We sell turf machines to golf clubs and sports grounds through dealers, and they keep asking for a robotic lawn mower that works at night without a wire in the ground. I want one we can build 800 times a year at a factory cost near €6,000. We're a welding and sheet-metal shop with two fitters for assembly. Plastics we buy in, and no single tool for them may cost more than €50,000.

It should cut at least 650 mm in one pass, anywhere from 25 to 85 mm high, set by the machine itself. Fairways roll, so it mustn't scalp the humps. It has to climb a wet 20 degree bank, drive at 0.9 m/s or better and mow for eight hours on a charge. It lives outdoors all season, so IP64. It must pass a 1.2 m gate whichever way its wheels point, and fit a trailer bay 1.6 m long with 750 mm of headroom. Keep it under 135 kg with the battery. Greenkeepers will grab the tail and heave it round, so allow 700 N upward there. Any ground wheel should take a 750 N knock from below or from ahead.

Safety matters most to the clubs. If someone lifts it or hits the stop button, the blades must stand still within two seconds. If it touches a person or a post it must notice and stop. When it dies on a fairway, one person should be able to push it away. The dock already exists: two contacts 128 mm apart, 275 mm above the ground, giving 58 V at 18 A.

The designer's answer:

**What the bank and the long night ask for**

I size the drive at the mass limit. On a 20 degree bank, with rolling drag of a tenth of the weight on turf, 135 × 9.81 × (0.342 + 0.094) = 577 N. On two driven wheels of 206 mm radius that is 59 N m each. Eight hours at an estimated mean draw of 250 W take 2 kWh. A lead battery of that size, at about 35 Wh/kg, would weigh some 57 kg and break the mass limit. Lithium iron phosphate, 51.2 V and 40 Ah, weighs 19 kg.

**Cutting wide without scalping**

One 650 mm disc is the simplest cutter. But over a hump of 3 m radius the ground rises 325² / 6000 = 18 mm within its circle, and the crown is shaved. A 260 mm circle sees under 3 mm. Two small discs can't reach 650 mm, so there are three: one in front on the centre line and two behind it, 235 mm to each side. They cut 730 mm and overlap by 25 mm.

Each nylon disc carries six stamped stainless blades that swing on shoulder screws. At 3000 rpm a 2.4 g blade pulls 27 N on its screw, and it folds back when it meets a stone. Each unit slides up 25 mm on two rods in ball bushes, and a pair of springs takes 23 N of its weight. Moulded guards beside each disc are its skids: their soles lie 10 mm under the blades, so on a broad hump they touch first, and ramps of 29 degrees keep their ends from digging in.

**Setting the height with one actuator**

Three separate lifts would mean three actuators to keep level. Instead all three units hang on one deck plate, carried by parallel links 160 mm long. A swing of 14.5 degrees each way gives 80 mm, from 20 to 100 mm of cut. Deck and units weigh about 18 kg, so the 92 mm lever needs 177 × 160 / 92 = 308 N. The bought actuator gives 1500 N, and its screw holds the height without current.

**Two wheels drive, two follow**

Four driven wheels would scuff fine turf at every turn, and steered front wheels need another motor. Two driven rear wheels and two free casters turn on the spot. Four wheels on a stiff frame would leave one in the air, so the front axle rocks 8 degrees each way, or 51 mm at each caster.

Each rear wheel has a 400 W brushless motor of 1.27 N m behind a 60:1 planetary reducer. After losses that gives about 65 N m at 50 rpm, or 1.08 m/s. A 40:1 reducer would be faster, but gives only 43 N m. The 110 N m peak stays under the reducer's 120 N m. A spring-applied brake of 2 N m holds 120 N m at the wheel, where the bank asks for 47. A knob on the tail frees both brakes by cable, so that the mower can be pushed.

The tyre's middle lies 83 mm outside the reducer's face. A turned aluminium housing with two 6205 bearings cuts that overhang to 30 mm and keeps the wheel's load off the gears.

**Where the knocks go**

A 750 N blow from ahead on one caster twists the axle about its pivot with 750 × 0.364 = 273 N m. In the 25 mm pivot pin that is 179 MPa. A blow from below is worst with the wheel swung outward, 446 mm from the middle. It drives the beam against a 12 mm stop pin with 750 × 446 / 128 = 2.6 kN. At a lever of 30 mm that makes about 460 MPa, far beyond mild steel. The stop pins are therefore 42CrMo4, and so is the pivot pin.

The caster's 20 mm stem sees 750 × 102 = 77 N m at its lower bearing, or 98 MPa, and is S355. The fork is one folded plate with a pad welded under its crown. Its fold is the tightest place, near 215 MPa by a rough estimate against a yield of 235.

**A steel skeleton in two plastic skins**

A moulded body that carries the loads would need tools far over the €50,000 limit. So a welded frame of box tube and laser-cut plate, which is our own trade, carries drives, battery, cutting deck and front axle. The skins keep weather out and bear little besides the masts, turret and controls. Shell and tub are thermoformed, which needs one-sided tools: ASA of 3.5 mm outside, for the sun, and ABS of 4 mm beneath. The process asks for leaning walls, 5 and 2 degrees here, and wide edge radii.

Smaller plastic pieces are injection moulded: ASA for masts, caps and bumper, glass-filled nylon for rims and discs. The three motor cups are die-cast aluminium.

A 6 mm foam tape between shell and tub is squeezed to 4.5 mm. A rubber bellows closes the tub's floor round each cutting unit.

**Finding the way and stopping**

Two satellite antennas 628 mm apart give position and heading. A LiDAR and a camera help under trees and see obstacles. Five like driver boards run the wheels and discs, so there is one kind of driver to build and stock. They sit in a closed aluminium box, with gap pads that lead their heat into its wall.

The stop button opens the contactor that feeds the drivers, and each driver then shorts its motor to brake it. A caster drops 8 mm when the nose is lifted, which a sensor in its swivel sees. An ultrasonic sensor watches the ground under the tail.

The bumper slides 12 mm on two arms against springs that start at 46 N together, and trips after 3 mm. Stopping within the other 9 mm from 1.08 m/s would take 65 m/s², which no tyre gives on grass. From 0.25 m/s it takes 3.5 m/s². LiDAR and camera must therefore slow the mower near anything they see.

The charging pins hang at the dock's height and spacing. An ideal diode keeps them dead away from it.

**Cables, assembly and service**

The charging leads run along one frame rail and the front axle's sensor leads along the other. Each blade motor's cable has a loop for lift and float. All that the shell carries ends in one plug on the electronics box.

The fitters hang the finished deck in the frame, lower the frame into the tub and close the floor. Drives, front axle, guards and discs follow, then the electronics. The shell is fitted out on a bench and held by 21 screws. The battery, 262 × 340 mm, goes in last through a hatch opening of 276 × 398 mm. Changing it means six hatch screws and two on its hold-down bar. Discs and blades come off from below.

**Against the brief**

- Night without a wire: to be tested; satellites and LiDAR need no light, the camera does.
- Cut of 650 mm: met, 730 mm on straight passes. In turns tighter than about 6 m the front disc swings out of its overlap and can leave a strip, which the route must mow again.
- Height 25 to 85 mm: met, 20 to 100 mm.
- Humps: 25 mm of float, but missed at low cuts. Between the wheels a 3 m ridge rises 433 × 364 / 6000 = 26 mm; at a 25 mm cut the rear units ride on their soles and leave 10. The soles must sit deeper, then be tested on a real fairway.
- 20 degree bank: torque met for short climbs, 110 N m at peak against 59; the lasting 65 needs a heat test. Grip on wet grass to be tested: with an estimated three quarters of the weight on the driven wheels it must pass 0.436 / (0.94 × 0.75) = 0.62, or the tyres need coarser bars.
- Speed of 0.9 m/s: met, 1.08 m/s.
- Eight hours: 2048 / 250 = 8.2 h, a thin margin on an estimated draw; to be tested. Rolling takes 122 × 9.81 × 0.1 × 0.9 / 0.85 = 127 W, brakes and electronics some 50; if discs and motor losses exceed the other 70, the battery must grow.
- IP64: to be tested.
- Gate of 1.2 m: met, 1006 mm over the shell and 1052 mm with both casters swung outward.
- Trailer bay: met, about 1400 mm long of 1600 and 654 mm high of 750.
- Mass: met, 122 kg of 135.
- 700 N at the tail: met, with 64 MPa in the handle's legs and 49 MPa in the plate behind, or twice that if one leg takes it all, against a yield of 235. Its M8 screw then pulls 700 × 67 / 7.9 = 5.9 kN; class 8.8 bears 21.
- 750 N at a wheel: to be tested, the fork's fold and the front plate round the stop pins first. The plate's 2.6 kN × 60 mm = 156 N m and the fold's thin margin must be worked out before, and the steel thickened if short.
- Blades still in two seconds: to be tested.
- Stop on touch: missed. The bumper can't stop the mower from full speed, and nothing feels a touch at the sides or tail. Ahead, from 0.25 m/s, it is to be tested. Before release a safety-rated sensor must slow the mower, before it reaches a person or a post, to a speed that the bumper can stop within its travel, on the wet bank too. The sides and tail need pressure-sensing edges that stop wheels and blades, and the mower must turn and back slowly enough for them. The model still lacks both the safety-rated sensor and these edges.
- Pushing by one person: to be tested, since the wheels turn the reducers backward. Their maker must state that drag; on top of 120 N of rolling it may call for hubs that unlock.
- Dock: met, pins 128 mm apart at 275 mm, and a diode for 80 V and 25 A against 58 and 18.
- €6,000 at 800 a year: not costed, nor are the two fitters' hours; both are due before release. Thermoformed skins, the box-tube frame, the single actuator and the repeated driver board serve it.
- No plastics tool over €50,000: not quoted. The bumper's injection mould, for a piece some 880 mm wide, is the widest and should be quoted first.

design.py (build123d, millimetres) builds the pieces and their assembly, and ends with product, the parts list, where each made piece names the folder of its shop programs. Its other words: bodies: what moves as one, the first standing still; joins: how the copies of a body hold; joints: a tree, each at 0 in the pose drawn; stops: copies that meet at the end of a range; loops: pins that close a linkage; couples: gears, screws, belts and cables; rolls: how it runs on the floor; springs: their two ends; cables: drawn only; order: each copy with the way it comes from, and how far; show: about six seconds of the product at work; along: threaded on before the wire is fixed; slings: cloth or cord fast to two bodies; yearly: how many are made in a year; spec: the ratings, loads, sizes and flows of such a product; drives: what moves each axis. Part 1 of 5:

FILE: design.py
"""Three-disc robotic turf mower. x points to the tail, the mower's left is -y, the origin lies under the rear axle."""

import functools
import math

from build123d import *


def sin(a):
    return math.sin(math.radians(a))


def cos(a):
    return math.cos(math.radians(a))


def tan(a):
    return math.tan(math.radians(a))


# ---- Shell, hatch and tub
DECK_Z = 485  # level rear deck
DECK_BEND_X, DECK_BEND_R, DECK_SLOPE = -130, 3200, 6.5  # from here the deck curves down to the nose
NOSE_X, NOSE_R, NOSE_SLOPE = -1005, 500, 17  # and here it droops again
SHELL_WALL, SHELL_DRAFT, SHELL_EDGE_R, SKIRT_Z = 3.5, 5, 42, 140
SHELL_PLAN = [(-1112, 111, 66), (-945, 163, 250), (-551, 566, 405), (-55, 391, 500), (250, 388, 90), (291, 260, 200)]  # x, y, corner radius, at the skirt's foot
SHELL_TRIM = [(-1140, 340, 0), (-880, 340, 330), (-745, 312, 170), (-655, 228, 200), (-606, 140, 75), (-316, 140, 105), (-244, 232, 200), (-150, 378, 190), (-25, 425, 220), (320, 425, 0)]  # x, z, radius
RIDGE_X = -450  # centre of the two crescent ridges
RIDGE = [(5, 346, 362, -2), (14, 322, 371, 5), (26, 288, 381, 13), (40, 248, 390, 20), (56, 206, 395, 24), (73, 181, 397, 25), (90, 176, 396, 25), (105, 186, 388, 22), (118, 210, 376, 16), (128, 244, 364, 9), (136, 282, 346, 2), (141, 306, 326, -2)]  # angle from the nose, inner and outer radius, height
DOME = [(-792, 30, -2), (-770, 70, 7), (-740, 104, 14), (-700, 127, 17), (-640, 148, 17), (-560, 163, 16), (-470, 168, 11), (-380, 170, 4), (-335, 170, 1), (-290, 170, -2)]  # x, half width, height over the deck
SHELL_SCREWS = [(-855, 76), (-797, 208), (-719, 300), (-595, 390), (-442, 415), (-292, 376), (-174, 279), (-19, 264), (132, 264), (217, 152)]
HATCH_X, HATCH_L, HATCH_W, HATCH_R, HATCH_H, HATCH_WALL = 22, 340, 462, 72, 19, 3
HATCH_SCREW_IN, HATCH_SCREW_Y, HATCH_RECESS = 16, 85, 22
COAMING_H, COAMING_IN, OPENING_IN, HATCH_SEAL_T, HATCH_GAP = 5, 10.5, 32, 10, 7.3
MAST_X, MAST_Y, MAST_Z = -336, 314, 506
PEDESTAL_D, SEAT_R = 92, 11  # the seats' edges are as round as the hot sheet needs
TURRET_X, TURRET_SEAT_Z, TURRET_SLOPE = -646, 468, 6
STOP_AT, RAIN_AT, KEYPAD_AT = (-662, -269, 471), (-610, -297, 471), (-495, -322, 486.2)
RAIN_TURN, KEYPAD_TURN = (14, -11, 0), (13.5, -7, -8)
KEYPAD_PLAN = [(-88, -16, 14), (-10, -36, 300), (80, -26, 16), (66, 34, 16), (-62, 28, 22)]
TUB_WALL, TUB_DRAFT, TUB_FLOOR_Z, TUB_BOX_Z, TUB_BOX_X, TUB_EDGE_R, FLANGE_R = 4, 2, 178, 128, -72, 14, 12
TUB_PLAN = [(-828, 163, 24), (-762, 191, 110), (-612, 370, 160), (-312, 370, 75), (-262, 238, 42), (192, 238, 26)]  # x, y, corner radius, at the floor
FLANGE_PLAN = [(-874, 156, 30), (-544, 503, 345), (-100, 304, 400), (190, 300, 56), (230, 200, 120)]
RIM_GAP, RIM_SEAL_T, RIM_SEAL_W = 4.5, 6, 6  # foam tape between shell and tub

# ---- Masts and turret
MOULD_WALL, BOSS_D, PILOT_D, TAPPING_CLEAR = 3, 8, 2.8, 4  # bosses for 3.5 tapping screws
CORNER_R, ROOT_R = MOULD_WALL / 2, 1  # inside corners of the mouldings: between walls, and at the roots of ribs and posts
MAST_D, COLLAR_D, COLLAR_H, MAST_H, ANTENNA_D, ANTENNA_CAP_H = 60, 80, 7, 121, 146, 24
MAST_SCREW_R, ANTENNA_SCREW_R, ANTENNA_Z, MAST_CABLE_D = 19, 52, 118, 14
TURRET_TRAY_Z, TURRET_TRAY_H, TURRET_D, TURRET_CAP_H = 581, 28, 215, 44
ANTENNA_RIM, TURRET_RIM, LENS_HOLE = 7, 11, 14
TURRET_FOOT_H, TURRET_SCREWS = 10, [(-12, 27), (90, 31)]
SEAM_GAP, SEAM_SEAL_T = 1, 1.5  # foam under the turret and under the three caps
TRAY_SCREWS, TRAY_POST_R, TURRET_CABLE_X, TURRET_CABLE_D = [(38, 20), (74, 20)], 82, 52, 16
LIDAR_AT, LIDAR_TILT, LIDAR_SIDE, LIDAR_SCREWS = (-675, 0, 486), 20, 65, [(-24, 18), (24, 18)]
CAMERA_Z, CAMERA_X, LIGHT_ANGLE = 14, -88, 100

# ---- Stock
THIN, SHEET, PLATE, THICK, FOAM_T = 2.28, 3.04, 4.76, 6.35, 10
TUBE, RAIL_H, TUBE_WALL = 25.4, 50.8, 3

# ---- Frame
FLOOR_Z = TUB_FLOOR_Z + TUB_WALL
RAIL_Y, FRONT_X, CROSS_X, SIDE_Y = 108, -819.5, -250, 222
TRAY_TUBE_X, TRAY_Z = (-98, 164.3), 268.4
STRAP_X, STRAP_SCREW_X, RAIL_SCREW_X, CROSS_SCREW_Y = -395, -433, -794, 205
TAB_L, TAB_W, FRONT_TAB_X, REAR_TAB_X = 78, 30, -710, -133
HANDLE_Y, HANDLE_Z, HANDLE_D, HANDLE_OUT, HANDLE_R = 174, 334, 15.875, 56, 30
SCRAPER_Y, SCRAPER_Z, SCRAPER_T = 146, (238, 282), 3.42
TAIL_GAP, SCRAPER_SPACER_L = 7, 12  # foam rings fill the gap between rear plate and tub
CONTROL_Y, CONTROL_Z = 158, 395  # key switch on the left, brake release on the right
TYPE_PLATE, TYPE_PLATE_Y, TYPE_PLATE_Z = 56, 35, 218
VENT_AT, GROUND_SENSOR_AT = (156, 122), (156, -122)
PANEL_SEAL_T, PANEL_GAP = 1.2, 1  # under all that is screwed through a wall of tub or shell

# ---- Rear drives and wheels; sizes along the axle count from the middle of the mower
AXLE_Z, TYRE_Y, TYRE_W, BAR_H, BARS = 206, 254, 102, 4.5, 24
RIM_R, RIM_DRAFT, WEB_Y, WHEEL_BOLT_R = 193.5, 0.5, 305, 35
COVER_R, COVER_Y, DISH_Y, HUB_CAP_D, COVER_SCREW_R, SPOKES = 186.5, 358, 340, 104, 100, 6
HOUSING_Y, HOUSING_D, HOUSING_BOLT_R, SPIGOT_D = SIDE_Y + THICK, 104, 42, 62
WHEEL_BEARING_Y, HUB_Y, HUB_END_Y = (221, 268), 293, 333  # 6205
REDUCER_L, MOTOR_L, MOTOR_BOLT_R, BRAKE_L, BRAKE_BOLT_R, RATIO = 95, 78, 45, 32, 33, 60
RELEASE_R, RELEASE_Y = 82, 31  # the eyes of the brakes' release levers

# ---- Front axle, casters and bumper
BEAM_X, BEAM_Z, BEAM, BEAM_WALL, CASTER_Y = -879, 178, 38.1, 4, 364
PIVOT_Z, PIVOT_L, ROCK, ROCK_PIN_Y, ROCK_PIN_D = 238, 62, 8, 128, 12
ROCK_PIN_Z = PIVOT_Z + (ROCK_PIN_D / 2 + ROCK_PIN_Y * sin(ROCK) - (PIVOT_Z - BEAM_Z - BEAM)) / cos(ROCK)
SWIVEL_D, SWIVEL_Z, SWIVEL_TOP, SWIVEL_BEARING_Z = 55, 173, 246, (176, 222)
FORK_Z, FORK_T, FORK_GAP, FORK_R, TRAIL = 170, 3.42, 88, 10, 82
CASTER_R, CASTER_W, CASTER_RIM_R, CASTER_LUGS = 80, 82, 62, 24
CASTER_DROP, LIFT_SENSOR_Z, LIFT_SENSOR_D, LIFT_SENSOR_R, LIFT_SENSOR_L = 8, 207, 6.5, 11, 22  # a caster drops when the nose is lifted
BEAM_CABLE_Y, BEAM_CABLE_D = -75, 13
ARM_Y, ARM_END_X, ARM_WALL, BUMPER_BOLT_X, BUMPER_TRAVEL = 141, -1078, 4, -1061, 12
BUMPER_BACK_X, BUMPER_TIP_X, BUMPER_Z, BUMPER_TOP = -1002, -997, 172, 207.1
BUMPER_APEX, BUMPER_HALF = (-1226, 0, 1080), [(-1041, 442, 9), (BUMPER_TIP_X, 426, 5), (BUMPER_TIP_X, 302, 8), (BUMPER_BACK_X, 290, 8), (BUMPER_BACK_X, 120, 8), (-1056, 72, 36)]
CORE_SCREWS = [(-1105, 60), (-1088, 226), (-1022, 280), (-1030, 396)]
FACE_SCREW_Y, FACE_SCREW_Z, BACK_SCREW_Y, FACE_SEAM_Y = 282, 191, (338, 390), 80
UNDER_SCREW_X, UNDER_SCREW_Y = (-978, -946, -914), (72, 108, ARM_Y)
PLUNGER_L, REED_L, REED_T, MAGNET_Y = 70, 23, 6, 162.5
CHARGE_X, CHARGE_Y, CHARGE_Z, CHARGE_D, CHARGE_BLOCK_Z, CHARGE_ARM_Z = -1067, 64, 275, 18, 334, 355
CHARGE_ARM_SCREWS, GLAND_Y, GLAND_Z = [(26, 305), (26, 335)], 96, 306
CHARGE_LEADS, SENSOR_LEADS, DIODE_X, DIODE_L = [(-2.5, 0), (2.5, 0)], [(-2, -2), (2, -2), (-2, 2), (2, 2)], -610, 60  # the leads' places in their glands

# ---- Lift and cutting units; heights of a unit count from its blades
CUT_Z, CUT_RANGE, FLOAT = 100, 80, 25
DISCS = [(-700, 0), (-433, -235), (-433, 235)]
DISC_R, CUT_R, BLADE_L, BLADE_W, BLADE_T, BLADE_HOLE, BLADE_PITCH = 115, 130, 35, 18, 0.61, 6.3, 17
BLADE_PIVOT_R = CUT_R - (BLADE_L + BLADE_PITCH) / 2
DISC_Z, DISC_HUB_Z, DISC_SCREW_R, COVER_HOLE_R, DISC_COVER_R = 0.9, 12, 25, 16.5, 71
GUARD_Y, GUARD_L, GUARD_SCREW, WING_Z = 144, 218, (45, 136), 46
GUARD_WALL, SOLE_Z, SOLE_L, RAMP_ANGLE = 2.5, -10, 80, 29  # the guards are the skids that a unit rides on
CUP_Z, CUP_TOP, CUP_R, CUP_FLOOR, EAR_R, SPINDLE_BOLT_R = WING_Z + PLATE, 235, 41, 4, 60, 28
EAR_H, EAR_BORE, MOTOR_SEAT_D, MOTOR_SEAT_H, GASKET_T = 20, 11.98, 44, 0.8, 1
BUSH_L, BUSH_FLANGE_T, FLOOR_HOLE_D, CABLE_HOLE_D = 57, 6, 112, 34
DECK_PLATE_Z = CUP_TOP + FLOAT + (BUSH_L - BUSH_FLANGE_T) / 2
LINK_X, LINK_Z, LINK_L, LINK_W, CHEEK_Y = -275, (300, 385), 160, 26, 70
LINK_ANGLE = math.degrees(math.asin(CUT_RANGE / 2 / LINK_L))
LEVER_R, SHAFT_R, ACTUATOR_FOOT, ACTUATOR_RET, FORK_SLOT = 92, 43, (-365.5, 205), 155, 20.4

# ---- Battery and electronics
BATTERY_L, BATTERY_W, BATTERY_H = 262, 340, 186
POST_Y, POST_H, BATTERY_PAD_Y, BATTERY_PAD_T = 186, 190, 135, 6
BOX_X, BOX_Z, BOX_W, BOX_H, BOX_DEEP, BOX_T = CROSS_X + TUBE / 2 + PLATE, 362, 424, 200, 60, 1.9
BOX_SCREWS, LID_POSTS = [(-84, 201), (14, 201)], [(-4, 200), (86, 200)]  # height, side
DRIVER_W, DRIVER_H, DRIVER_PITCH, DRIVER_V, STANDOFF_H, BOARD_T, BOARD_EDGE = 72, 84, 77, -50, 8, 1.6, 4.5
MAIN_W, MAIN_H, MAIN_AT = 170, 76, (-104, 54)
DRIVER_PLUGS = {"supply": (-18.5, 36), "motor": (0, 22), "sensors": (16, -37), "bus in": (-19.4, -37), "bus out": (-3, -37)}
MAIN_PLUGS = {"supply": (64, 30), "contactor": (79, 11), "computer": (79, -8), "actuator": (65, -30), "right brake": (48, -30), "left brake": (34, -30), "keypad": (13, -30),
              "rain": (-10, -30), "stop": (-24, -30), "right bumper": (-38, -30), "left bumper": (-49, -30), "bus": (-66, -30),
              "left caster": (-68, 31), "right caster": (-56, 31), "ground": (-44, 31), "key": (-12, 32.5)}
COMPUTER_AT, RECEIVER_AT, CONTACTOR_AT, HARNESS_AT = (44, 54), (120, 54), (168, 63), (-12, 62)
SPREADER_L, SPREADER_W, SPREADER_H, SPREADER_V, COMPUTER_PAD_T = 72, 48, 4.5, 6, 2
MINUS_AT, PLUS_AT, DISTRIBUTOR_H = (28, 4), (114, 4), 24
BACK_GROMMETS, FLOOR_GROMMETS, GROMMET_D = [(u, 4) for u in (-154, -112, -30, 154)], (-154, -77, 77), 25

# ---------------------------------------------------------------- sketching helpers
UP = (Align.CENTER, Align.CENTER, Align.MIN)
DOWN = (Align.CENTER, Align.CENTER, Align.MAX)
SIDES = (-1, 1)  # left, right


def ring_of(radius, count, start=0):
    return [(radius * cos(start + 360 * k / count), radius * sin(start + 360 * k / count)) for k in range(count)]


def both_sides(spots):
    return [(x, s * y, *rest) for x, y, *rest in spots for s in SIDES]


def symmetric(half):
    """The corners of an outline that is symmetric about x, from those on one side."""
    return [(x, -y, *r) for x, y, *r in half] + [tuple(c) for c in reversed(half)]


def outline(corners, inset=0.0):
    """A face from corners (u, v) or (u, v, radius), shrunk all round by inset."""
    points = [Vector(c[0], c[1]) for c in corners]
    hand = math.copysign(1, sum(a.cross(b).Z for a, b in zip(points, points[1:] + points[:1])))
    runs = []
    for k, corner in enumerate(corners):
        come, go = (points[k] - points[k - 1]).normalized(), (points[(k + 1) % len(points)] - points[k]).normalized()
        turn = math.atan2(come.cross(go).Z, come.dot(go))
        at = points[k] + Vector(0, 0, hand).cross(come + go) * (inset / (1 + come.dot(go)))
        radius = corner[2] - inset * math.copysign(1, turn * hand) if len(corner) > 2 and corner[2] else 0
        reach = max(radius, 0) * math.tan(abs(turn) / 2)
        runs.append((at - come * reach, come, at + go * reach))
    edges = []
    for (start, way, end), following in zip(runs, runs[1:] + runs[:1]):
        if (end - start).length > 1e-6:
            edges.append(Edge.make_tangent_arc(start, way, end))
        if (following[0] - end).length > 1e-6:
            edges.append(Edge.make_line(end, following[0]))
    face = Face(Wire(edges))
    return face if face.normal_at().Z > 0 else -face


def oblong(length, width, radius=0, x=0, y=0):
    return [(x + a * length / 2, y + b * width / 2, radius) for a, b in ((-1, -1), (1, -1), (1, 1), (-1, 1))]


def drafted(corners, z0, z1, draft, inset=0.0):
    """The outline at z0, drawn to z1 with walls that lean in by draft degrees."""
    base = Pos(0, 0, z0) * outline(corners, inset)
    body = Solid.extrude(base, (0, 0, z1 - z0))
    if not draft:
        return body
    walls = [f for f in body.faces() if abs(f.normal_at().Z) < 0.5]
    return body.draft(walls, Plane((0, 0, z0), z_dir=(0, 0, z1 - z0)), draft)


def round_top(block, radius):
    """The block with the edge round its top face rounded."""
    return block.fillet(radius, max(block.faces(), key=lambda f: f.normal_at().Z).edges()) if radius else block


def turned(profile):
    """A solid of revolution about z from corners (radius, z) or (radius, z, corner radius)."""
    return Solid.revolve(Plane.XZ * outline(profile), 360, Axis.Z)


def across(corners, y0, y1):
    """A side profile (x, z), drawn from y0 to y1."""
    return Solid.extrude(Plane.XZ.offset(-y0) * outline(corners), (0, y1 - y0, 0))


def lengthwise(corners, x0, x1):
    """A cross-section (y, z), drawn from x0 to x1."""
    return Solid.extrude(Plane.YZ.offset(x0) * outline(corners), (x1 - x0, 0, 0))


def rod(d, start, way, length):
    return Solid.make_cylinder(d / 2, length, Plane(start, z_dir=way))


def at(point, way=(0, 0, 1), x=None):
    """The place whose z points along way."""
    return Plane(point, x_dir=x or ((1, 0, 0) if abs(Vector(way).X) < 1e-9 else None), z_dir=way).location


def stepped(outside, bore=(), edge=0.5):
    """The profile of a turned piece from steps (diameter, from, to), with its outer edges broken."""
    points = [p for d, z0, z1 in outside for p in ((d / 2, z0), (d / 2, z1))]
    inside = [p for d, z0, z1 in reversed(bore) for p in ((d / 2, z1), (d / 2, z0))]
    points = [Vector(*p) for p in points + (inside or [(0, outside[-1][2]), (0, outside[0][1])])]
    profile = []
    for k, p in enumerate(points):
        come, go = p - points[k - 1], points[(k + 1) % len(points)] - p
        if come.cross(go).Z > 0 and p.X > 0 and min(come.length, go.length) > 3 * edge:
            profile += [p - come.normalized() * edge, p + go.normalized() * edge]
        else:
            profile.append(p)
    return [(p.X, p.Y) for p in profile]


def sector(profile, angle):
    """So many degrees of a turned profile, about +x."""
    return Rot(0, 0, -angle / 2) * Solid.revolve(Plane.XZ * outline(profile), angle, Axis.Z)


def holes(d, spots, z0=-1, z1=20):
    return [rod(d, (x, y, z0), (0, 0, 1), z1 - z0) for x, y, *_ in spots]


def cone(d, spot, z0, z1, draft=0.5):
    """A boss or a core pin, d across at z0 and slimmer toward z1."""
    return Solid.make_cone(d / 2, d / 2 - abs(z1 - z0) * tan(draft), abs(z1 - z0), Plane((*spot, z0), z_dir=(0, 0, z1 - z0)))


def flat(corners, thickness, *bores):
    """A cut plate on z = 0; each bore is (diameter, spots)."""
    with BuildPart() as plate:
        extrude(outline(corners), thickness)
        for d, spots in bores:
            add(holes(d, spots), mode=Mode.SUBTRACT)
    return plate.part


def leaf_place(fold, thickness):
    """Where the leaf of a fold (from, to, angle, inner radius) lies: x along the bend, y away from it."""
    start, end, angle, radius = fold
    pivot = thickness + radius if angle > 0 else -radius
    return Plane((*start, 0), x_dir=Vector(*end) - Vector(*start), z_dir=(0, 0, 1)).location * Pos(0, 0, pivot) * Rot(angle, 0, 0) * Pos(0, 0, -pivot)


def folded(fold, thickness, leaf):
    """A bend on the edge of a plate that lies to its right, and the leaf beyond it."""
    start, end, angle, radius = fold
    way = Vector(*end) - Vector(*start)
    edge = Face(Wire.make_polygon([(*start, 0), (*end, 0), (*end, thickness), (*start, thickness)]))
    bend = Solid.revolve(edge, abs(angle), Axis((*start, thickness + radius if angle > 0 else -radius), way * angle))
    return [bend, leaf_place(fold, thickness) * leaf]


def lip(fold, thickness, height, *bores):
    length = math.dist(*fold[:2])
    return folded(fold, thickness, flat([(0, 0), (length, 0), (length, height, 3), (0, height, 3)], thickness, *bores))


def box_tube(width, height, wall, x0, x1):
    """A length of tube along x that lies on z = 0."""
    with BuildPart() as tube:
        with BuildSketch(Plane.YZ.offset(x0)):
            with Locations((0, height / 2)):
                RectangleRounded(width, height, wall + 0.5)
                RectangleRounded(width - 2 * wall, height - 2 * wall, 0.5, mode=Mode.SUBTRACT)
        extrude(amount=x1 - x0)
    return tube.part


def upright(side, y, thickness):
    """The place of a plate that is drawn in x and z, with its inner face y from the middle."""
    return Plane.XZ.offset(-y - thickness if side > 0 else y).location


def crosswise(x, z=0):
    """The place of a plate that is drawn in y and z, from x toward the tail."""
    return Pos(0, 0, z) * Plane.YZ.offset(x).location


FLIP = Rot(180, 0, 0)


def lathe_piece(steps):
    """A turned piece from its outer steps and those of its bore."""
    with BuildPart() as piece:
        with BuildSketch(Plane.XZ):
            add(outline(stepped(*steps)))
        revolve(axis=Axis.Z)
    return piece.part


PITCH = {3: 0.5, 4: 0.7, 5: 0.8, 6: 1, 8: 1.25, 10: 1.5, 12: 1.75}


def tapped(d, depth, place):
    """A blind tapped hole under place: the thread at its major diameter, and the drill's run-out."""
    r, end = (d - PITCH[d]) / 2, depth + 3 * PITCH[d]
    return place * turned([(0, 0), (d / 2, 0), (d / 2, -depth), (r, -depth), (r, -end), (0, -end - r / tan(59))])


# ---------------------------------------------------------------- shell, hatch and tub
SLOPE_X = DECK_BEND_X - DECK_BEND_R * sin(DECK_SLOPE)


def deck_place(x, y, below=0.0):
    """The place on the deck over x, y, square to it and so far below its top."""
    lean = math.degrees(math.asin(min(max(DECK_BEND_X - x, 0) / DECK_BEND_R, sin(DECK_SLOPE))))
    z = DECK_Z - DECK_BEND_R * (1 - cos(lean)) - max(SLOPE_X - x, 0) * tan(DECK_SLOPE)
    return Location((x, y, z), (0, -lean, 0)) * Pos(0, 0, -below)


def deck_z(x):
    return deck_place(x, 0).position.Z


def under_deck(below):
    """All that lies under the deck, less a skin of that thickness."""
    knee, nose = DECK_BEND_X - DECK_BEND_R * tan(DECK_SLOPE / 2), deck_z(NOSE_X)
    side = [(-1300, -50), (450, -50), (450, DECK_Z), (knee, DECK_Z, DECK_BEND_R), (NOSE_X, nose, NOSE_R), (-1300, nose - (NOSE_X + 1300) * tan(NOSE_SLOPE))]
    return Solid.extrude(Plane.XZ.offset(700) * outline(side, below), (0, 1400, 0))


def swell(sections, shape, wall):
    """A low swelling on the deck, lofted through sections (start and end in plan, height); with wall, its inside."""
    count, wires = len(shape) - 1, []
    plan = [[Vector(*start) + (Vector(*end) - Vector(*start)) * (k / count) for k in range(count + 1)] for start, end, height in sections]
    rows = [[p + (0, 0, deck_z(p.X) + (height + 2.5) * share - 2.5) for p, share in zip(row, shape)] for row, (*_, height) in zip(plan, sections)]
    for before, row, after in zip(rows[:1] + rows, rows, rows[1:] + rows[-1:]):
        normals = [(row[min(k + 1, count)] - row[max(k - 1, 0)]).cross(after[k] - before[k]).normalized() for k in range(count + 1)]
        points = [p - (0, 0, wall / abs(normal.Z)) for p, normal in zip(row, normals)]
        feet = [Vector(p.X, p.Y, deck_z(p.X) - 25) for p in (points[-1], points[0])]
        wires.append(Wire([Edge.make_spline(points, parameters=list(range(count + 1))), Edge.make_line(points[-1], feet[0]), Edge.make_line(*feet), Edge.make_line(feet[1], points[0])]))
    return Solid.make_loft(wires)


def pad(corners, draft, edge, wall, depth=30):
    """A seat with its top on z = 0, sloping sides and a round edge; with wall, its inside."""
    body = drafted(corners, -wall, -depth, -draft, wall * tan(45 - draft / 2))
    return body.fillet(edge - wall, body.edges().group_by(Axis.Z)[-1])


def round_pad(d, draft, edge, wall, depth=36):
    r = d / 2 - wall * tan(45 - draft / 2)
    return turned([(0, -depth), (r + (depth - wall) * tan(draft), -depth), (r, -wall, edge - wall), (0, -wall)])


TURRET_SEAT = Location((TURRET_X, 0, TURRET_SEAT_Z), (0, -TURRET_SLOPE, 0))
RAIN_SEAT, KEYPAD_SEAT = Location(RAIN_AT, RAIN_TURN), Location(KEYPAD_AT, KEYPAD_TURN)

SHELL_SCREW_SPOTS = [*both_sides(SHELL_SCREWS), (SHELL_SCREWS[-1][0], 0)]
HATCH_SCREW_SPOTS = both_sides([(HATCH_SCREW_IN - HATCH_L / 2, HATCH_SCREW_Y), (0, HATCH_W / 2 - HATCH_SCREW_IN), (HATCH_L / 2 - HATCH_SCREW_IN, HATCH_SCREW_Y)])
MAST_PLACES = [Pos(MAST_X, s * MAST_Y, MAST_Z) for s in SIDES]
HATCH_PLACE = Pos(HATCH_X, 0, DECK_Z + COAMING_H)
OPENING = oblong(HATCH_L - 2 * OPENING_IN, HATCH_W - 2 * OPENING_IN, HATCH_R - OPENING_IN)
SHELL_HOLES = [  # place on the outer face, diameter
    *[(deck_place(x, y), 6.5) for x, y in SHELL_SCREW_SPOTS],
    *[(HATCH_PLACE * Pos(x, y), 7) for x, y in HATCH_SCREW_SPOTS],
    *[(mast * Pos(x, y), 4.5) for mast in MAST_PLACES for x, y in ring_of(MAST_SCREW_R, 3)],
    *[(mast, MAST_CABLE_D) for mast in MAST_PLACES],
    *[(TURRET_SEAT * Pos(x, y), 4.5) for x, y in both_sides(TURRET_SCREWS)],
    (TURRET_SEAT * Pos(TURRET_CABLE_X, 0), 25),
    (Pos(STOP_AT), 16.5),
    (RAIN_SEAT, 16.5),
    (KEYPAD_SEAT, 20),
]


@functools.cache
def shell_form(wall, foot=SKIRT_Z - 20):
    """The shell's outer body; with wall, the room under it."""
    spread = (SKIRT_Z - foot) * tan(SHELL_DRAFT)
    with BuildPart() as form:
        add(drafted(symmetric(SHELL_PLAN), foot, DECK_Z + 20, SHELL_DRAFT, wall / cos(SHELL_DRAFT) - spread))
        add(under_deck(wall), mode=Mode.INTERSECT)
        tops = [f for f in form.faces() if f.normal_at().Z > 0.9]
        fillet([e for f in tops for e in f.edges() if sum(e.is_same(o) for t in tops for o in t.edges()) == 1], SHELL_EDGE_R - wall)
        for s in SIDES:
            add(swell([((RIDGE_X - r0 * cos(a), s * r0 * sin(a)), (RIDGE_X - r1 * cos(a), s * r1 * sin(a)), h) for a, r0, r1, h in RIDGE], (0, 0.26, 0.6, 0.88, 1, 0.93, 0.71, 0.35, 0), wall))
        add(swell([((x, -w), (x, w), h) for x, w, h in DOME], (0, 0.42, 0.8, 0.96, 1, 0.96, 0.8, 0.42, 0), wall))
        seats = [
            HATCH_PLACE * pad(oblong(HATCH_L - 2 * COAMING_IN, HATCH_W - 2 * COAMING_IN, HATCH_R - COAMING_IN), 55, SEAT_R, wall, 14),
            TURRET_SEAT * pad(oblong(200, 118, 22, 20), 50, SEAT_R, wall, 24),
            KEYPAD_SEAT * pad([(x * 1.05, y * 1.1, r + 3) for x, y, r in KEYPAD_PLAN], 45, SEAT_R, wall, 18),
            *[mast * round_pad(PEDESTAL_D, 8, SEAT_R, wall, 44) for mast in MAST_PLACES],
            Pos(STOP_AT) * round_pad(40, 25, SEAT_R, wall, 44),
        ]
        for seat in seats:
            add(seat)
            fillet(form.edges(Select.NEW), SEAT_R + wall)
        add(RAIN_SEAT * round_pad(35, 70, SEAT_R, wall, 8 + wall))
    return form.part


def shell_waste():
    return across([*SHELL_TRIM, (SHELL_TRIM[-1][0], 0), (SHELL_TRIM[0][0], 0)], -600, 600)


def make_shell():
    with BuildPart() as shell:
        add(shell_form(0))
        add(shell_form(SHELL_WALL, SKIRT_Z - 40), mode=Mode.SUBTRACT)
        add(shell_waste(), mode=Mode.SUBTRACT)  # wheel arches and nose
        add(HATCH_PLACE * drafted(OPENING, -6, 2, 0), mode=Mode.SUBTRACT)
        add([place * rod(d, (0, 0, -6), (0, 0, 1), 8) for place, d in SHELL_HOLES], mode=Mode.SUBTRACT)
    return shell.part


def hatch_form(wall):
    """The hatch about the top of the coaming; with wall, the room under it."""
    top = HATCH_H - COAMING_H - wall
    with BuildPart() as form:
        add(drafted(oblong(HATCH_L, HATCH_W, HATCH_R), 1 - COAMING_H, top, 2, wall))
        fillet(form.edges().group_by(Axis.Z)[-1], 4 - wall)
        for x, y in HATCH_SCREW_SPOTS:  # screw recesses, open at the edge
            along, beside = 2 * HATCH_RECESS - HATCH_SCREW_IN, 24
            corners = oblong(along, beside, 4, x + math.copysign(along / 2 - 6, x), y) if x else oblong(beside, along, 4, x, y + math.copysign(along / 2 - 6, y))
            add(drafted(corners, 4 - wall, HATCH_H, -3, -wall * 0.6), mode=Mode.SUBTRACT)
    return form.part


def make_hatch():
    with BuildPart() as hatch:
        add(hatch_form(0))
        add(hatch_form(HATCH_WALL), mode=Mode.SUBTRACT)
        under = HATCH_H - COAMING_H - HATCH_WALL
        add([drafted(oblong(1.8, 340, 0, x), under + 0.5, under - 6, 1) for x in (-100, -35, 35, 100)])  # ribs
        add(drafted(OPENING, under + 0.5, HATCH_GAP, 2, -7.4) - drafted(OPENING, under + 0.5, HATCH_GAP, -2, 0.1))  # presses the seal
        add(holes(5.8, HATCH_SCREW_SPOTS), mode=Mode.SUBTRACT)
    return hatch.part


def make_hatch_seal():
    with BuildPart() as seal:
        extrude(outline(OPENING, -7.4) - outline(OPENING), HATCH_SEAL_T)
    return seal.part


FLANGE_BELOW = SHELL_WALL + RIM_GAP
REAR_WALL = Plane((TUB_PLAN[-1][0], 0, TUB_FLOOR_Z), x_dir=(0, 1, 0), z_dir=(cos(TUB_DRAFT), 0, -sin(TUB_DRAFT))).location
FRONT_WALL = Plane((TUB_PLAN[0][0], 0, TUB_FLOOR_Z), x_dir=(0, -1, 0), z_dir=(-cos(TUB_DRAFT), 0, -sin(TUB_DRAFT))).location
HANDLE_SPOTS = [(s * HANDLE_Y, HANDLE_Z - TUB_FLOOR_Z) for s in SIDES]
SCRAPER_SPOTS = [(s * SCRAPER_Y, z - TUB_FLOOR_Z) for s in SIDES for z in SCRAPER_Z]
GLAND_PLACES = [FRONT_WALL * Pos(-s * GLAND_Y, GLAND_Z - TUB_FLOOR_Z) for s in SIDES]
KEY_FACE, RELEASE_FACE = (REAR_WALL * Pos(s * CONTROL_Y, CONTROL_Z - TUB_FLOOR_Z) for s in SIDES)
GROUND_FACE = Pos(*GROUND_SENSOR_AT, TUB_BOX_Z) * FLIP
TAB_SCREW_Y = RAIL_Y + TUBE / 2 + TAB_L - TAB_W / 2
FLOOR_SCREWS = [*both_sides([(RAIL_SCREW_X, RAIL_Y), (FRONT_TAB_X, TAB_SCREW_Y), (CROSS_X, CROSS_SCREW_Y), (REAR_TAB_X, SIDE_Y - TAB_W / 2)]), (STRAP_SCREW_X, 0)]
TUBE_SCREWS, TAB_SCREWS = ([(x, y) for x, y in FLOOR_SCREWS if (x in (RAIL_SCREW_X, CROSS_X)) == in_tube] for in_tube in (True, False))
ARM_SCREW_SPOTS = [(s * y, z) for y, z in CHARGE_ARM_SCREWS for s in SIDES]
FRONT_HOLES = [(0, PIVOT_Z, 37), *[(s * ROCK_PIN_Y, ROCK_PIN_Z, 29) for s in SIDES], *[(y, z, 13) for y, z in ARM_SCREW_SPOTS]]
TUB_HOLES = [  # place on the outer face, diameter
    *[(deck_place(x, y, FLANGE_BELOW), 7) for x, y in SHELL_SCREW_SPOTS],
    *[(Pos(x, y, TUB_FLOOR_Z) * FLIP, 7) for x, y in FLOOR_SCREWS],
    (Pos(*VENT_AT, TUB_BOX_Z) * FLIP, 12.2),
    *[(REAR_WALL * Pos(spot), 20) for spot in HANDLE_SPOTS],
    *[(REAR_WALL * Pos(spot), 14) for spot in SCRAPER_SPOTS],
    *[(place, 16.5) for place in (*GLAND_PLACES, KEY_FACE, RELEASE_FACE, GROUND_FACE)],
    *[(at((TUB_PLAN[0][0] - (z - TUB_FLOOR_Z) * tan(TUB_DRAFT), y, z), (-1, 0, 0)), d) for y, z, d in FRONT_HOLES[1:]],
]


@functools.cache
def tub_form(wall):
    """The tub's outer body up to its flange; with wall, the room in it."""
    skin = FLANGE_BELOW + TUB_WALL - wall
    step = wall * tan(25)
    floor = [(-900, TUB_FLOOR_Z + wall), (TUB_BOX_X + step, TUB_FLOOR_Z + wall, 16 + wall), (TUB_BOX_X + step + (TUB_FLOOR_Z - TUB_BOX_Z) * tan(40), TUB_BOX_Z + wall, 26 - wall), (300, TUB_BOX_Z + wall)]
    with BuildPart() as form:
        add(drafted(symmetric(TUB_PLAN), TUB_BOX_Z - 10, DECK_Z + 10, -TUB_DRAFT, wall / cos(TUB_DRAFT) + (TUB_FLOOR_Z - TUB_BOX_Z + 10) * tan(TUB_DRAFT)))
        add(across([*floor, (300, 0), (-900, 0)], -600, 600), mode=Mode.SUBTRACT)
        lows = [f for f in form.faces() if f.normal_at().Z < -0.3]
        fillet([e for f in lows for e in f.edges() if sum(e.is_same(o) for t in lows for o in t.edges()) == 1], TUB_EDGE_R - wall)
        add(Pos(-300, 0, 300) * Box(1300, 1100, 240, align=UP, mode=Mode.PRIVATE) - under_deck(skin))
        walls = [f for f in form.faces() if abs(f.normal_at().Z + sin(TUB_DRAFT)) < 0.005]
        fillet([e for f in walls for e in f.edges() if e.bounding_box().min.Z > 350], FLANGE_R + wall)
    return form.part


def make_tub():
    with BuildPart() as tub:
        add(tub_form(0))
        add(drafted(symmetric(FLANGE_PLAN), 0, DECK_Z + 20, 0), mode=Mode.INTERSECT)
        add(tub_form(TUB_WALL), mode=Mode.SUBTRACT)
        add(holes(FLOOR_HOLE_D, DISCS, TUB_FLOOR_Z - 2, FLOOR_Z + 2), mode=Mode.SUBTRACT)
        add(rod(HOUSING_D + 2, (0, -260, AXLE_Z), (0, 1, 0), 520), mode=Mode.SUBTRACT)
        add(rod(FRONT_HOLES[0][2], (FRONT_X, 0, PIVOT_Z), (-1, 0, 0), 20), mode=Mode.SUBTRACT)
        add([place * rod(d, (0, 0, -6), (0, 0, 1), 8) for place, d in TUB_HOLES], mode=Mode.SUBTRACT)
    return tub.part


def make_rim_seal():
    """Foam tape on the flange, outside the screws; drawn as it lies before the shell presses it."""
    with BuildPart() as tape:
        add(drafted(symmetric(FLANGE_PLAN), 0, DECK_Z + 20, 0, 1))
        add(drafted(symmetric(FLANGE_PLAN), 0, DECK_Z + 20, 0, 1 + RIM_SEAL_W), mode=Mode.SUBTRACT)
        add(under_deck(FLANGE_BELOW - RIM_SEAL_T), mode=Mode.INTERSECT)
        add(under_deck(FLANGE_BELOW), mode=Mode.SUBTRACT)
    return tape.part


# ---------------------------------------------------------------- masts, turret and controls
def dome(d, height, rim, wall):
    """A cap with an upright rim and a flat dome; with wall, the room under it."""
    r, top = d / 2 - wall, height - wall
    with BuildPart() as cap:
        with BuildSketch(Plane.XZ):
            with BuildLine():
                side = Polyline((0, top), (0, 0), (r, 0), (r - rim * tan(2), rim - wall * 0.3))
                Spline(side @ 1, (r * 0.88, rim - wall * 0.3 + (top - rim) * 0.42), (r * 0.52, rim + (top - rim) * 0.84), (0, top), tangents=((-0.2, 1), (-1, 0)))
            make_face()
        revolve(axis=Axis.Z)
    return cap.part


def screw_bosses(spots, z0, z1, depth):
    """Bosses from their ends at z0 to the wall at z1, with pilot holes for tapping screws."""
    way = math.copysign(1, z1 - z0)
    return [cone(BOSS_D, spot, z0, z1, -0.75) for spot in spots], [cone(PILOT_D, spot, z0, z0 + way * depth) for spot in spots]


@functools.cache
def mast_form(wall):
    r, flare = MAST_D / 2 - wall, MAST_H - 24
    with BuildPart() as form:
        add(turned([(0, wall), (r, wall, CORNER_R * wall / MOULD_WALL), (r + 3, flare + wall * 0.8, 12 + wall), (ANTENNA_D / 2 - 2 - wall, MAST_H - 9 + wall * 0.8, 4 - wall / 2), (ANTENNA_D / 2 - 1.6 - wall, MAST_H), (0, MAST_H)]))
        fin = [(52 + wall, 29), (61 + wall * 0.6, 43), (76, 53), (92, 57.5), (MAST_H - 6, 61)]  # height, reach of the cable fin
        add(Solid.make_loft([(Pos(0, 0, z) * outline(oblong(reach - 12, 22 + z / 25, 7, 6 + reach / 2), wall)).outer_wire() for z, reach in fin]))
        fillet(form.edges(Select.NEW), CORNER_R + wall)
    return form.part


ANTENNA_SCREWS = ring_of(ANTENNA_SCREW_R, 4, 45)


def mast_moulding():
    bosses, pilots = screw_bosses(ring_of(MAST_SCREW_R, 3), 13, 1, 14)
    with BuildPart() as mast:
        add(mast_form(0))
        add(mast_form(MOULD_WALL), mode=Mode.SUBTRACT)
        add(bosses + [cone(12.5, spot, ANTENNA_Z, MAST_H - 30, -1) & mast_form(1) for spot in ANTENNA_SCREWS])  # and posts for the antenna
        fillet(mast.edges(Select.NEW), ROOT_R)
        add(pilots, mode=Mode.SUBTRACT)
        add([cone(7.6, spot, ANTENNA_Z - MOULD_WALL, MAST_H - 30, -1) for spot in ANTENNA_SCREWS] + holes(TAPPING_CLEAR, ANTENNA_SCREWS, 100, MAST_H), mode=Mode.SUBTRACT)
    return mast.part


def make_mast():
    with BuildPart() as mast:
        add(mast_moulding())
        add(holes(MAST_CABLE_D, [(0, 0)]), mode=Mode.SUBTRACT)
    return mast.part


COLLAR_GROOVE = 2.8


def make_mast_collar():
    with BuildPart() as collar:
        bore, rim = MAST_D / 2 + 0.1, COLLAR_D / 2
        add(turned([(bore, 0), (bore + 2.2, 0), (bore + 2.4, COLLAR_GROOVE), (rim - 2.6, COLLAR_GROOVE), (rim - 2.4, 0), (rim, 0), (rim - 0.6, COLLAR_H, 3), (bore + 0.2, COLLAR_H)]))
    return collar.part


def make_mast_seal():
    return make_ring(MAST_D + 5.4, COLLAR_D - 5.6, 4)  # in the collar's groove


def make_antenna_seal():
    return make_ring(ANTENNA_D - 9, ANTENNA_D - 2, SEAM_SEAL_T)


ANTENNA_T = 2  # the antenna's ground plane, clamped between posts and bosses


def make_antenna_cap():
    foot = ANTENNA_Z + ANTENNA_T - MAST_H - SEAM_GAP
    bosses, pilots = screw_bosses(ANTENNA_SCREWS, foot, ANTENNA_CAP_H, 15)
    with BuildPart() as cap:
        add(dome(ANTENNA_D, ANTENNA_CAP_H, ANTENNA_RIM, 0))
        add(dome(ANTENNA_D, ANTENNA_CAP_H, ANTENNA_RIM, MOULD_WALL), mode=Mode.SUBTRACT)
        add([boss & (dome(ANTENNA_D, ANTENNA_CAP_H, ANTENNA_RIM, 1) + Pos(0, 0, -5) * Solid.make_cylinder(60, 5)) for boss in bosses])
        add(pilots, mode=Mode.SUBTRACT)
    return cap.part


def make_gnss_antenna():
    with BuildPart() as antenna:
        Cylinder(59, ANTENNA_T, align=UP)
        add(holes(TAPPING_CLEAR, ANTENNA_SCREWS), mode=Mode.SUBTRACT)
        Cylinder(36, 12, align=UP)
        Cylinder(20, 6, align=DOWN)  # amplifier can
        Cylinder(3.5, 18, align=DOWN)  # SMA socket
    return antenna.part


TURRET_FOOT = symmetric([(-75, 34, 6), (-50, 47, 8), (20, 53.5, 40), (114, 54, 6)])
TRAY_PLACE = Pos(TURRET_X, 0, TURRET_TRAY_Z)
LIDAR_PLACE = Location(LIDAR_AT, (0, -LIDAR_TILT, 0))
TRAY_ON_BASE, LIDAR_ON_BASE = (TURRET_SEAT.inverse() * place for place in (TRAY_PLACE, LIDAR_PLACE))
LIDAR_PLUG_Z = 14


@functools.cache
def turret_form(wall):
    """The turret's base on its seat: foot, wedge for the LiDAR and upright; with wall, the room in it."""
    column = [(0, 112, 51, 8), (30, 107, 47, 17.5), (70, 105, 45, 22.5), (120, 103, 43, 26)]  # height, back, half width, front
    above = lambda place: place * Pos(0, 0, -wall) * Box(400, 400, 200, align=UP, mode=Mode.PRIVATE)
    upright = Solid.make_loft([(Pos(0, 0, z) * outline(symmetric([(front, half - 12, 6), (front + 14, half, 6), (back, half, 9)]), wall)).outer_wire() for z, back, half, front in column]) - above(TRAY_ON_BASE)
    wedge = drafted(symmetric([(-62, 38, 6), (34, 38, 9)]), 0, 40, 5, wall) - above(LIDAR_ON_BASE)
    foot = drafted(TURRET_FOOT, 0, TURRET_FOOT_H - wall, 12, wall)
    hood = drafted(oblong(34, 48, 7, 27.5), 16, 62 - wall, 2, wall)  # over the LiDAR's plug
    inside = CORNER_R * wall / MOULD_WALL
    with BuildPart() as form:
        add(round_top(upright, inside))
        for block, radius in ((wedge, inside), (foot, inside), (hood, CORNER_R + MOULD_WALL - wall)):
            add(round_top(block, radius))
            if not wall:
                fillet(form.edges(Select.NEW), CORNER_R)
    return form.part


TURRET_DRILLED = [  # place on the outer face, diameter
    *[(LIDAR_ON_BASE * Pos(spot), 3.4) for spot in both_sides(LIDAR_SCREWS)],
    *[(TRAY_ON_BASE * Pos(spot), TAPPING_CLEAR) for spot in both_sides(TRAY_SCREWS)],
    (TRAY_ON_BASE * Pos(TURRET_CABLE_X, 0), TURRET_CABLE_D),
    (LIDAR_ON_BASE * at((41, 0, LIDAR_PLUG_Z), (-1, 0, 0)), 16),
]


def turret_wells(extra=0):
    return [cone(3.6 + extra, spot, 15, 130, -1) for spot in both_sides(TURRET_SCREWS)]


def turret_moulding():
    spots = both_sides(TURRET_SCREWS)
    with BuildPart() as base:
        add(turret_form(0))
        add(turret_form(MOULD_WALL), mode=Mode.SUBTRACT)
        split(bisect_by=Plane.XY.offset(SEAM_GAP))  # room for the seal
        add([cone(BOSS_D, spot, 0, 125, -1) & turret_form(1) for spot in spots])  # screw bosses, cored from the top
        add([cone(PILOT_D, spot, 0, 20) for spot in spots] + turret_wells(), mode=Mode.SUBTRACT)
    return base.part


def make_turret_base():
    with BuildPart() as base:
        add(turret_moulding())
        add([place * rod(d, (0, 0, -8), (0, 0, 1), 12) for place, d in TURRET_DRILLED], mode=Mode.SUBTRACT)
    return base.part


def make_turret_seal():
    with BuildPart() as seal:
        extrude(outline(TURRET_FOOT, 0.2) - outline(TURRET_FOOT, 5), SEAM_SEAL_T)
    return seal.part


def make_plug_sleeve():
    return make_ring(12, 16.6, 8)  # round the LiDAR's plug


TRAY_RIM_R = TURRET_D / 2 - 1


def tray_form(wall):
    brim = TURRET_TRAY_H + (1 if wall else -2.5)
    with BuildPart() as form:
        add(turned([(0, wall), (TURRET_D / 2 - 15 - wall * 0.8, wall, 6 - wall), (TRAY_RIM_R - wall, TURRET_TRAY_H), (0, TURRET_TRAY_H)]))
        add(across([(CAMERA_X - 1 + wall, -1), (CAMERA_X - 3 + wall, brim), (-130, brim), (-130, -1)], -80, 80), mode=Mode.SUBTRACT)  # the camera's flat, under a brim
    return form.part


TRAY_POSTS = ring_of(TRAY_POST_R, 4, 45)
CAMERA_SCREWS = both_sides([(CAMERA_X + 22, 19)])
RADIO_SCREWS = both_sides([(-20, 40)])
LIGHT_PLACES = [Rot(0, 0, s * LIGHT_ANGLE) * Pos(TRAY_RIM_R - 2.5, 0, TURRET_TRAY_H - 5) for s in SIDES]
TRAY_BOSS_H = 11


def light_notches():
    return [place * drafted(oblong(16, 30), 0, 6, -4) for place in LIGHT_PLACES]


def tray_moulding():
    bosses = [cone(BOSS_D, spot, TRAY_BOSS_H, 1, -0.75) for spot in both_sides(TRAY_SCREWS) + CAMERA_SCREWS + RADIO_SCREWS]
    with BuildPart() as tray:
        add(tray_form(0))
        add(tray_form(MOULD_WALL), mode=Mode.SUBTRACT)
        add(bosses + [cone(12.5, spot, TURRET_TRAY_H, 1, -1) for spot in TRAY_POSTS])
        add([cone(7.6, spot, TURRET_TRAY_H - MOULD_WALL, -1, -1) for spot in TRAY_POSTS] + holes(TAPPING_CLEAR, TRAY_POSTS, 0, 40), mode=Mode.SUBTRACT)
        add([cone(PILOT_D, spot, TRAY_BOSS_H, 0) for spot in both_sides(TRAY_SCREWS)] + [cone(PILOT_D, spot, TRAY_BOSS_H, 2.5) for spot in CAMERA_SCREWS + RADIO_SCREWS], mode=Mode.SUBTRACT)
        add(light_notches(), mode=Mode.SUBTRACT)
    return tray.part


def make_turret_tray():
    with BuildPart() as tray:
        add(tray_moulding())
        add([rod(LENS_HOLE, (CAMERA_X + 5, 0, CAMERA_Z + 4), (-1, 0, 0), 12), *holes(TURRET_CABLE_D, [(TURRET_CABLE_X, 0)], -1, MOULD_WALL + 1)], mode=Mode.SUBTRACT)
    return tray.part


def make_cap_seal():
    return make_ring(2 * TRAY_RIM_R - 7, 2 * TRAY_RIM_R, SEAM_SEAL_T)


def make_turret_cap():
    bosses, pilots = screw_bosses(TRAY_POSTS, -SEAM_GAP, TURRET_CAP_H, 25)
    with BuildPart() as cap:
        add(dome(TURRET_D, TURRET_CAP_H, TURRET_RIM, 0))
        add(dome(TURRET_D, TURRET_CAP_H, TURRET_RIM, MOULD_WALL), mode=Mode.SUBTRACT)
        add([boss & (dome(TURRET_D, TURRET_CAP_H, TURRET_RIM, 1) + Pos(0, 0, -5) * Solid.make_cylinder(95, 5)) for boss in bosses])
        add(pilots, mode=Mode.SUBTRACT)
    return cap.part


def make_lidar():
    """65 x 65 x 60, with cooling fins on its sides and the plug behind."""
    with BuildPart() as lidar:
        extrude(outline(oblong(LIDAR_SIDE, LIDAR_SIDE, 4)), 30)
        chamfer(lidar.edges().group_by(Axis.Z)[-1], 3.5)
        with Locations(*[(x, s * LIDAR_SIDE / 2, 4) for x in range(-24, 25, 6) for s in SIDES]):
            Box(3.4, 14, 30, align=UP, mode=Mode.SUBTRACT)
        with Locations((-LIDAR_SIDE / 2, 0, 14)):
            Box(2, 40, 12, mode=Mode.SUBTRACT)
        Cylinder(25, 35, align=UP)
        add(rod(12, (0, 0, LIDAR_PLUG_Z), (1, 0, 0), 52))
        add(holes(3, both_sides(LIDAR_SCREWS), 0, 7), mode=Mode.SUBTRACT)
    return lidar.part


def make_lidar_window():
    with BuildPart() as window:
        add(turned([(0, 35), (22, 35), (22, 60, 21.9), (0, 60)]))
    return window.part


def make_camera():
    with BuildPart() as camera:  # stands on its two ears
        with Locations((CAMERA_X + 18, 0, CAMERA_Z + 4)):
            Box(18, 26, 22)
        add(Pos(0, 0, TRAY_BOSS_H) * flat(oblong(10, 48, 3, CAMERA_X + 22), 2, (TAPPING_CLEAR, CAMERA_SCREWS)))
        add(rod(13.4, (CAMERA_X + 10, 0, CAMERA_Z + 4), (-1, 0, 0), 12))
    return camera.part


def make_radio():
    with BuildPart() as radio:
        add(flat(oblong(56, 92, 6, -20), 2, (TAPPING_CLEAR, RADIO_SCREWS)))
        with Locations((-20, 0, 0)):
            Box(48, 62, 11, align=UP)
    return radio.part


def make_status_light():
    with BuildPart() as light:
        add(drafted(oblong(5.6, 30, 0, -0.6), 0, 5, -4))
    return light.part


def make_keypad():
    with BuildPart() as keypad:
        extrude(outline(KEYPAD_PLAN, 7), 0.9)  # adhesive foam
        extrude(Pos(0, 0, 0.9) * outline(KEYPAD_PLAN), 1.6)
        chamfer(keypad.edges().group_by(Axis.Z)[-1], 1)
        with Locations((0, 0, 2.5)):
            with Locations(*[(x, -17) for x in (-14, 10, 34)]):  # mow, home, OK
                Cylinder(7, 1.2)
            with Locations((-48, -1)), PolarLocations(14, 4):  # arrows
                Cylinder(4.5, 1.2)
            with Locations((38, 13)), GridLocations(10, 10, 3, 2):  # lamps
                Cylinder(2, 0.8)
            with Locations((0, 12)):
                Box(38, 18, 2, mode=Mode.SUBTRACT)
        Cylinder(9, 12, align=DOWN)  # plug
    return keypad.part


def make_display():
    with BuildPart() as display:
        with Locations((0, 12, 2)):
            Box(38, 18, 1)
    return display.part


def make_rain_sensor():
    """A dish with two electrodes on an M16 stem."""
    with BuildPart() as sensor:
        add(turned([(0, -14), (8, -14), (8, 0), (11, 0), (11, 0.5), (17, 0.5), (17, 4, 1), (14.5, 4), (9, 1), (0, 1)]))
        with GridLocations(10, 0, 2, 1):
            Cylinder(2, 3, align=UP)
    return sensor.part


def make_panel_nut():
    with BuildPart() as nut:
        add(flat(ring_of(11 / cos(30), 6), 5, (16, [(0, 0)])))
    return nut.part


def make_stop_button_body():
    with BuildPart() as body:
        add(turned([(0, -28), (7.9, -28), (7.9, -11), (8, -11), (8, 0), (11, 0), (11, 5, 1.2), (6.7, 5), (6.7, 0), (0, 0)]))
        with Locations(*[(x, y, -31) for x in (-3, 3) for y in (-4, 4)]):
            Box(2.8, 0.5, 6)
    return body.part


def make_stop_button_head():
    with BuildPart() as head:
        add(turned([(0, 4.2), (6.55, 4.2), (6.55, 9.2), (11, 9.2), (12, 14), (16, 16, 1), (16, 23, 4), (0, 24)]))
    return head.part


# ---------------------------------------------------------------- welded frame
RAIL_START, RAIL_END = FRONT_X + THICK, CROSS_X - TUBE / 2
TRAY_SCREW_Y, NUT_HOLE, NUT_SINK = 207, 7, 9

def nut_hole(place):
    """For a countersunk M5 rivet nut in a tube's wall."""
    return place * turned([(0, 0), (NUT_SINK / 2, 0), (NUT_HOLE / 2, (NUT_HOLE - NUT_SINK) / 2), (NUT_HOLE / 2, -TUBE_WALL - 1), (0, -TUBE_WALL - 1)])


def make_rail():
    with BuildPart() as rail:
        add(box_tube(TUBE, RAIL_H, TUBE_WALL, 0, RAIL_END - RAIL_START))
        add(nut_hole(Pos(RAIL_SCREW_X - RAIL_START, 0) * FLIP), mode=Mode.SUBTRACT)
    return rail.part


def make_cross_tube():
    with BuildPart() as tube:
        add(box_tube(TUBE, RAIL_H, TUBE_WALL, -SIDE_Y, SIDE_Y))
        add([nut_hole(Pos(s * CROSS_SCREW_Y, 0) * FLIP) for s in SIDES], mode=Mode.SUBTRACT)
    return tube.part


def make_tray_tube():
    with BuildPart() as tube:
        add(box_tube(TUBE, TUBE, TUBE_WALL, -SIDE_Y, SIDE_Y))
        add([nut_hole(Pos(s * TRAY_SCREW_Y, 0, TUBE)) for s in SIDES], mode=Mode.SUBTRACT)
    return tube.part


PIVOT_BOSS_D, PIVOT_BOSS_L = 40, 23  # the pin's end stays clear of the front bellows when that folds
ROCK_PIN_SPOTS = [(s * ROCK_PIN_Y, ROCK_PIN_Z) for s in SIDES]


def make_front_plate():
    half = [(150, 194, 5), (150, 266, 8), (46, 274, 12), (46, 352, 8)]
    return flat([*half, *[(-y, z, r) for y, z, r in reversed(half)]], THICK, (PIVOT_BOSS_D + 0.3, [(0, PIVOT_Z)]), (12.2, ROCK_PIN_SPOTS), (6, ARM_SCREW_SPOTS), (24, [(0, 320)]))


PIVOT_BOSS = [(PIVOT_BOSS_D, 0, PIVOT_BOSS_L)], [(25, 0, PIVOT_BOSS_L)]


def make_pivot_boss():
    return lathe_piece(PIVOT_BOSS)


def make_front_rib():
    """Between the rails, under the boss; it carries a knock on one caster."""
    return flat(oblong(36, 2 * RAIL_Y - TUBE, 0, 18), THICK)


HOUSING_BOLTS = ring_of(HOUSING_BOLT_R, 6, 30)


def make_side_plate():
    corners = [(RAIL_END, FLOOR_Z + 1, 3), (-66, FLOOR_Z + 1, 10), (-28, 143, 20), (45, 143, 30), (120, 228, 30), (178, 228, 3), (178, TRAY_Z, 3), (-150, TRAY_Z, 30), (-222, 380, 6), (CROSS_X + TUBE / 2, 380, 3), (CROSS_X + TUBE / 2, 262, 10), (RAIL_END, 236, 3)]
    return flat([(x, z - AXLE_Z, r) for x, z, r in corners], THICK, (SPIGOT_D + 0.3, [(0, 0)]), (6.6, HOUSING_BOLTS), (44, [(-178, 24), (-112, 10)]), (40, [(-205, 84)]))


def make_rear_plate():
    with BuildPart() as plate:
        add(flat(oblong(400, 136, 8, 0, 108), THICK, (10, HANDLE_SPOTS), (6, SCRAPER_SPOTS)))
        extrude(outline(oblong(240, 52, 16, 0, 126)), THICK, mode=Mode.SUBTRACT)
    return plate.part


BOX_SCREW_SPOTS = [(y, v) for v, y in both_sides(BOX_SCREWS)]


def make_bulkhead():
    with BuildPart() as plate:
        add(flat(oblong(2 * SIDE_Y, 186, 4, 0, 303 - BOX_Z), PLATE, (4, BOX_SCREW_SPOTS), (10, LID_SPOTS)))
        for y, width in ((-137, 98), (0, 116), (137, 98)):
            extrude(outline(oblong(width, 150, 12, y, 309 - BOX_Z)), PLATE, mode=Mode.SUBTRACT)
    return plate.part


def make_tower():
    top, back = FLOOR_Z + RAIL_H, CROSS_X + TUBE / 2
    corners = [(RAIL_END, top), (back, top), (back, LINK_Z[1] + 11, 3), (LINK_X - 16, LINK_Z[1] + 14, 12), (LINK_X - 16, top + 40, 20)]
    return flat([(x - LINK_X, z - LINK_Z[0], *r) for x, z, *r in corners], THICK, (8, [(0, 0), (0, LINK_Z[1] - LINK_Z[0])]))


def make_floor_strap():
    return flat(oblong(104, 2 * RAIL_Y - TUBE, 0), THICK, (5, [(STRAP_SCREW_X - STRAP_X, 0)]), (50, [(0, -55), (0, 55)]))


def make_floor_tab():
    return flat(oblong(TAB_L, TAB_W, 2, TAB_L / 2 - TAB_W / 2), THICK, (5, [(0, 0)]))


def make_actuator_lug():
    foot = FLOOR_Z + THICK - ACTUATOR_FOOT[1]
    return flat([(-18, foot), (18, foot), (9, 10, 8), (-9, 10, 8)], PLATE, (6.3, [(0, 0)]))
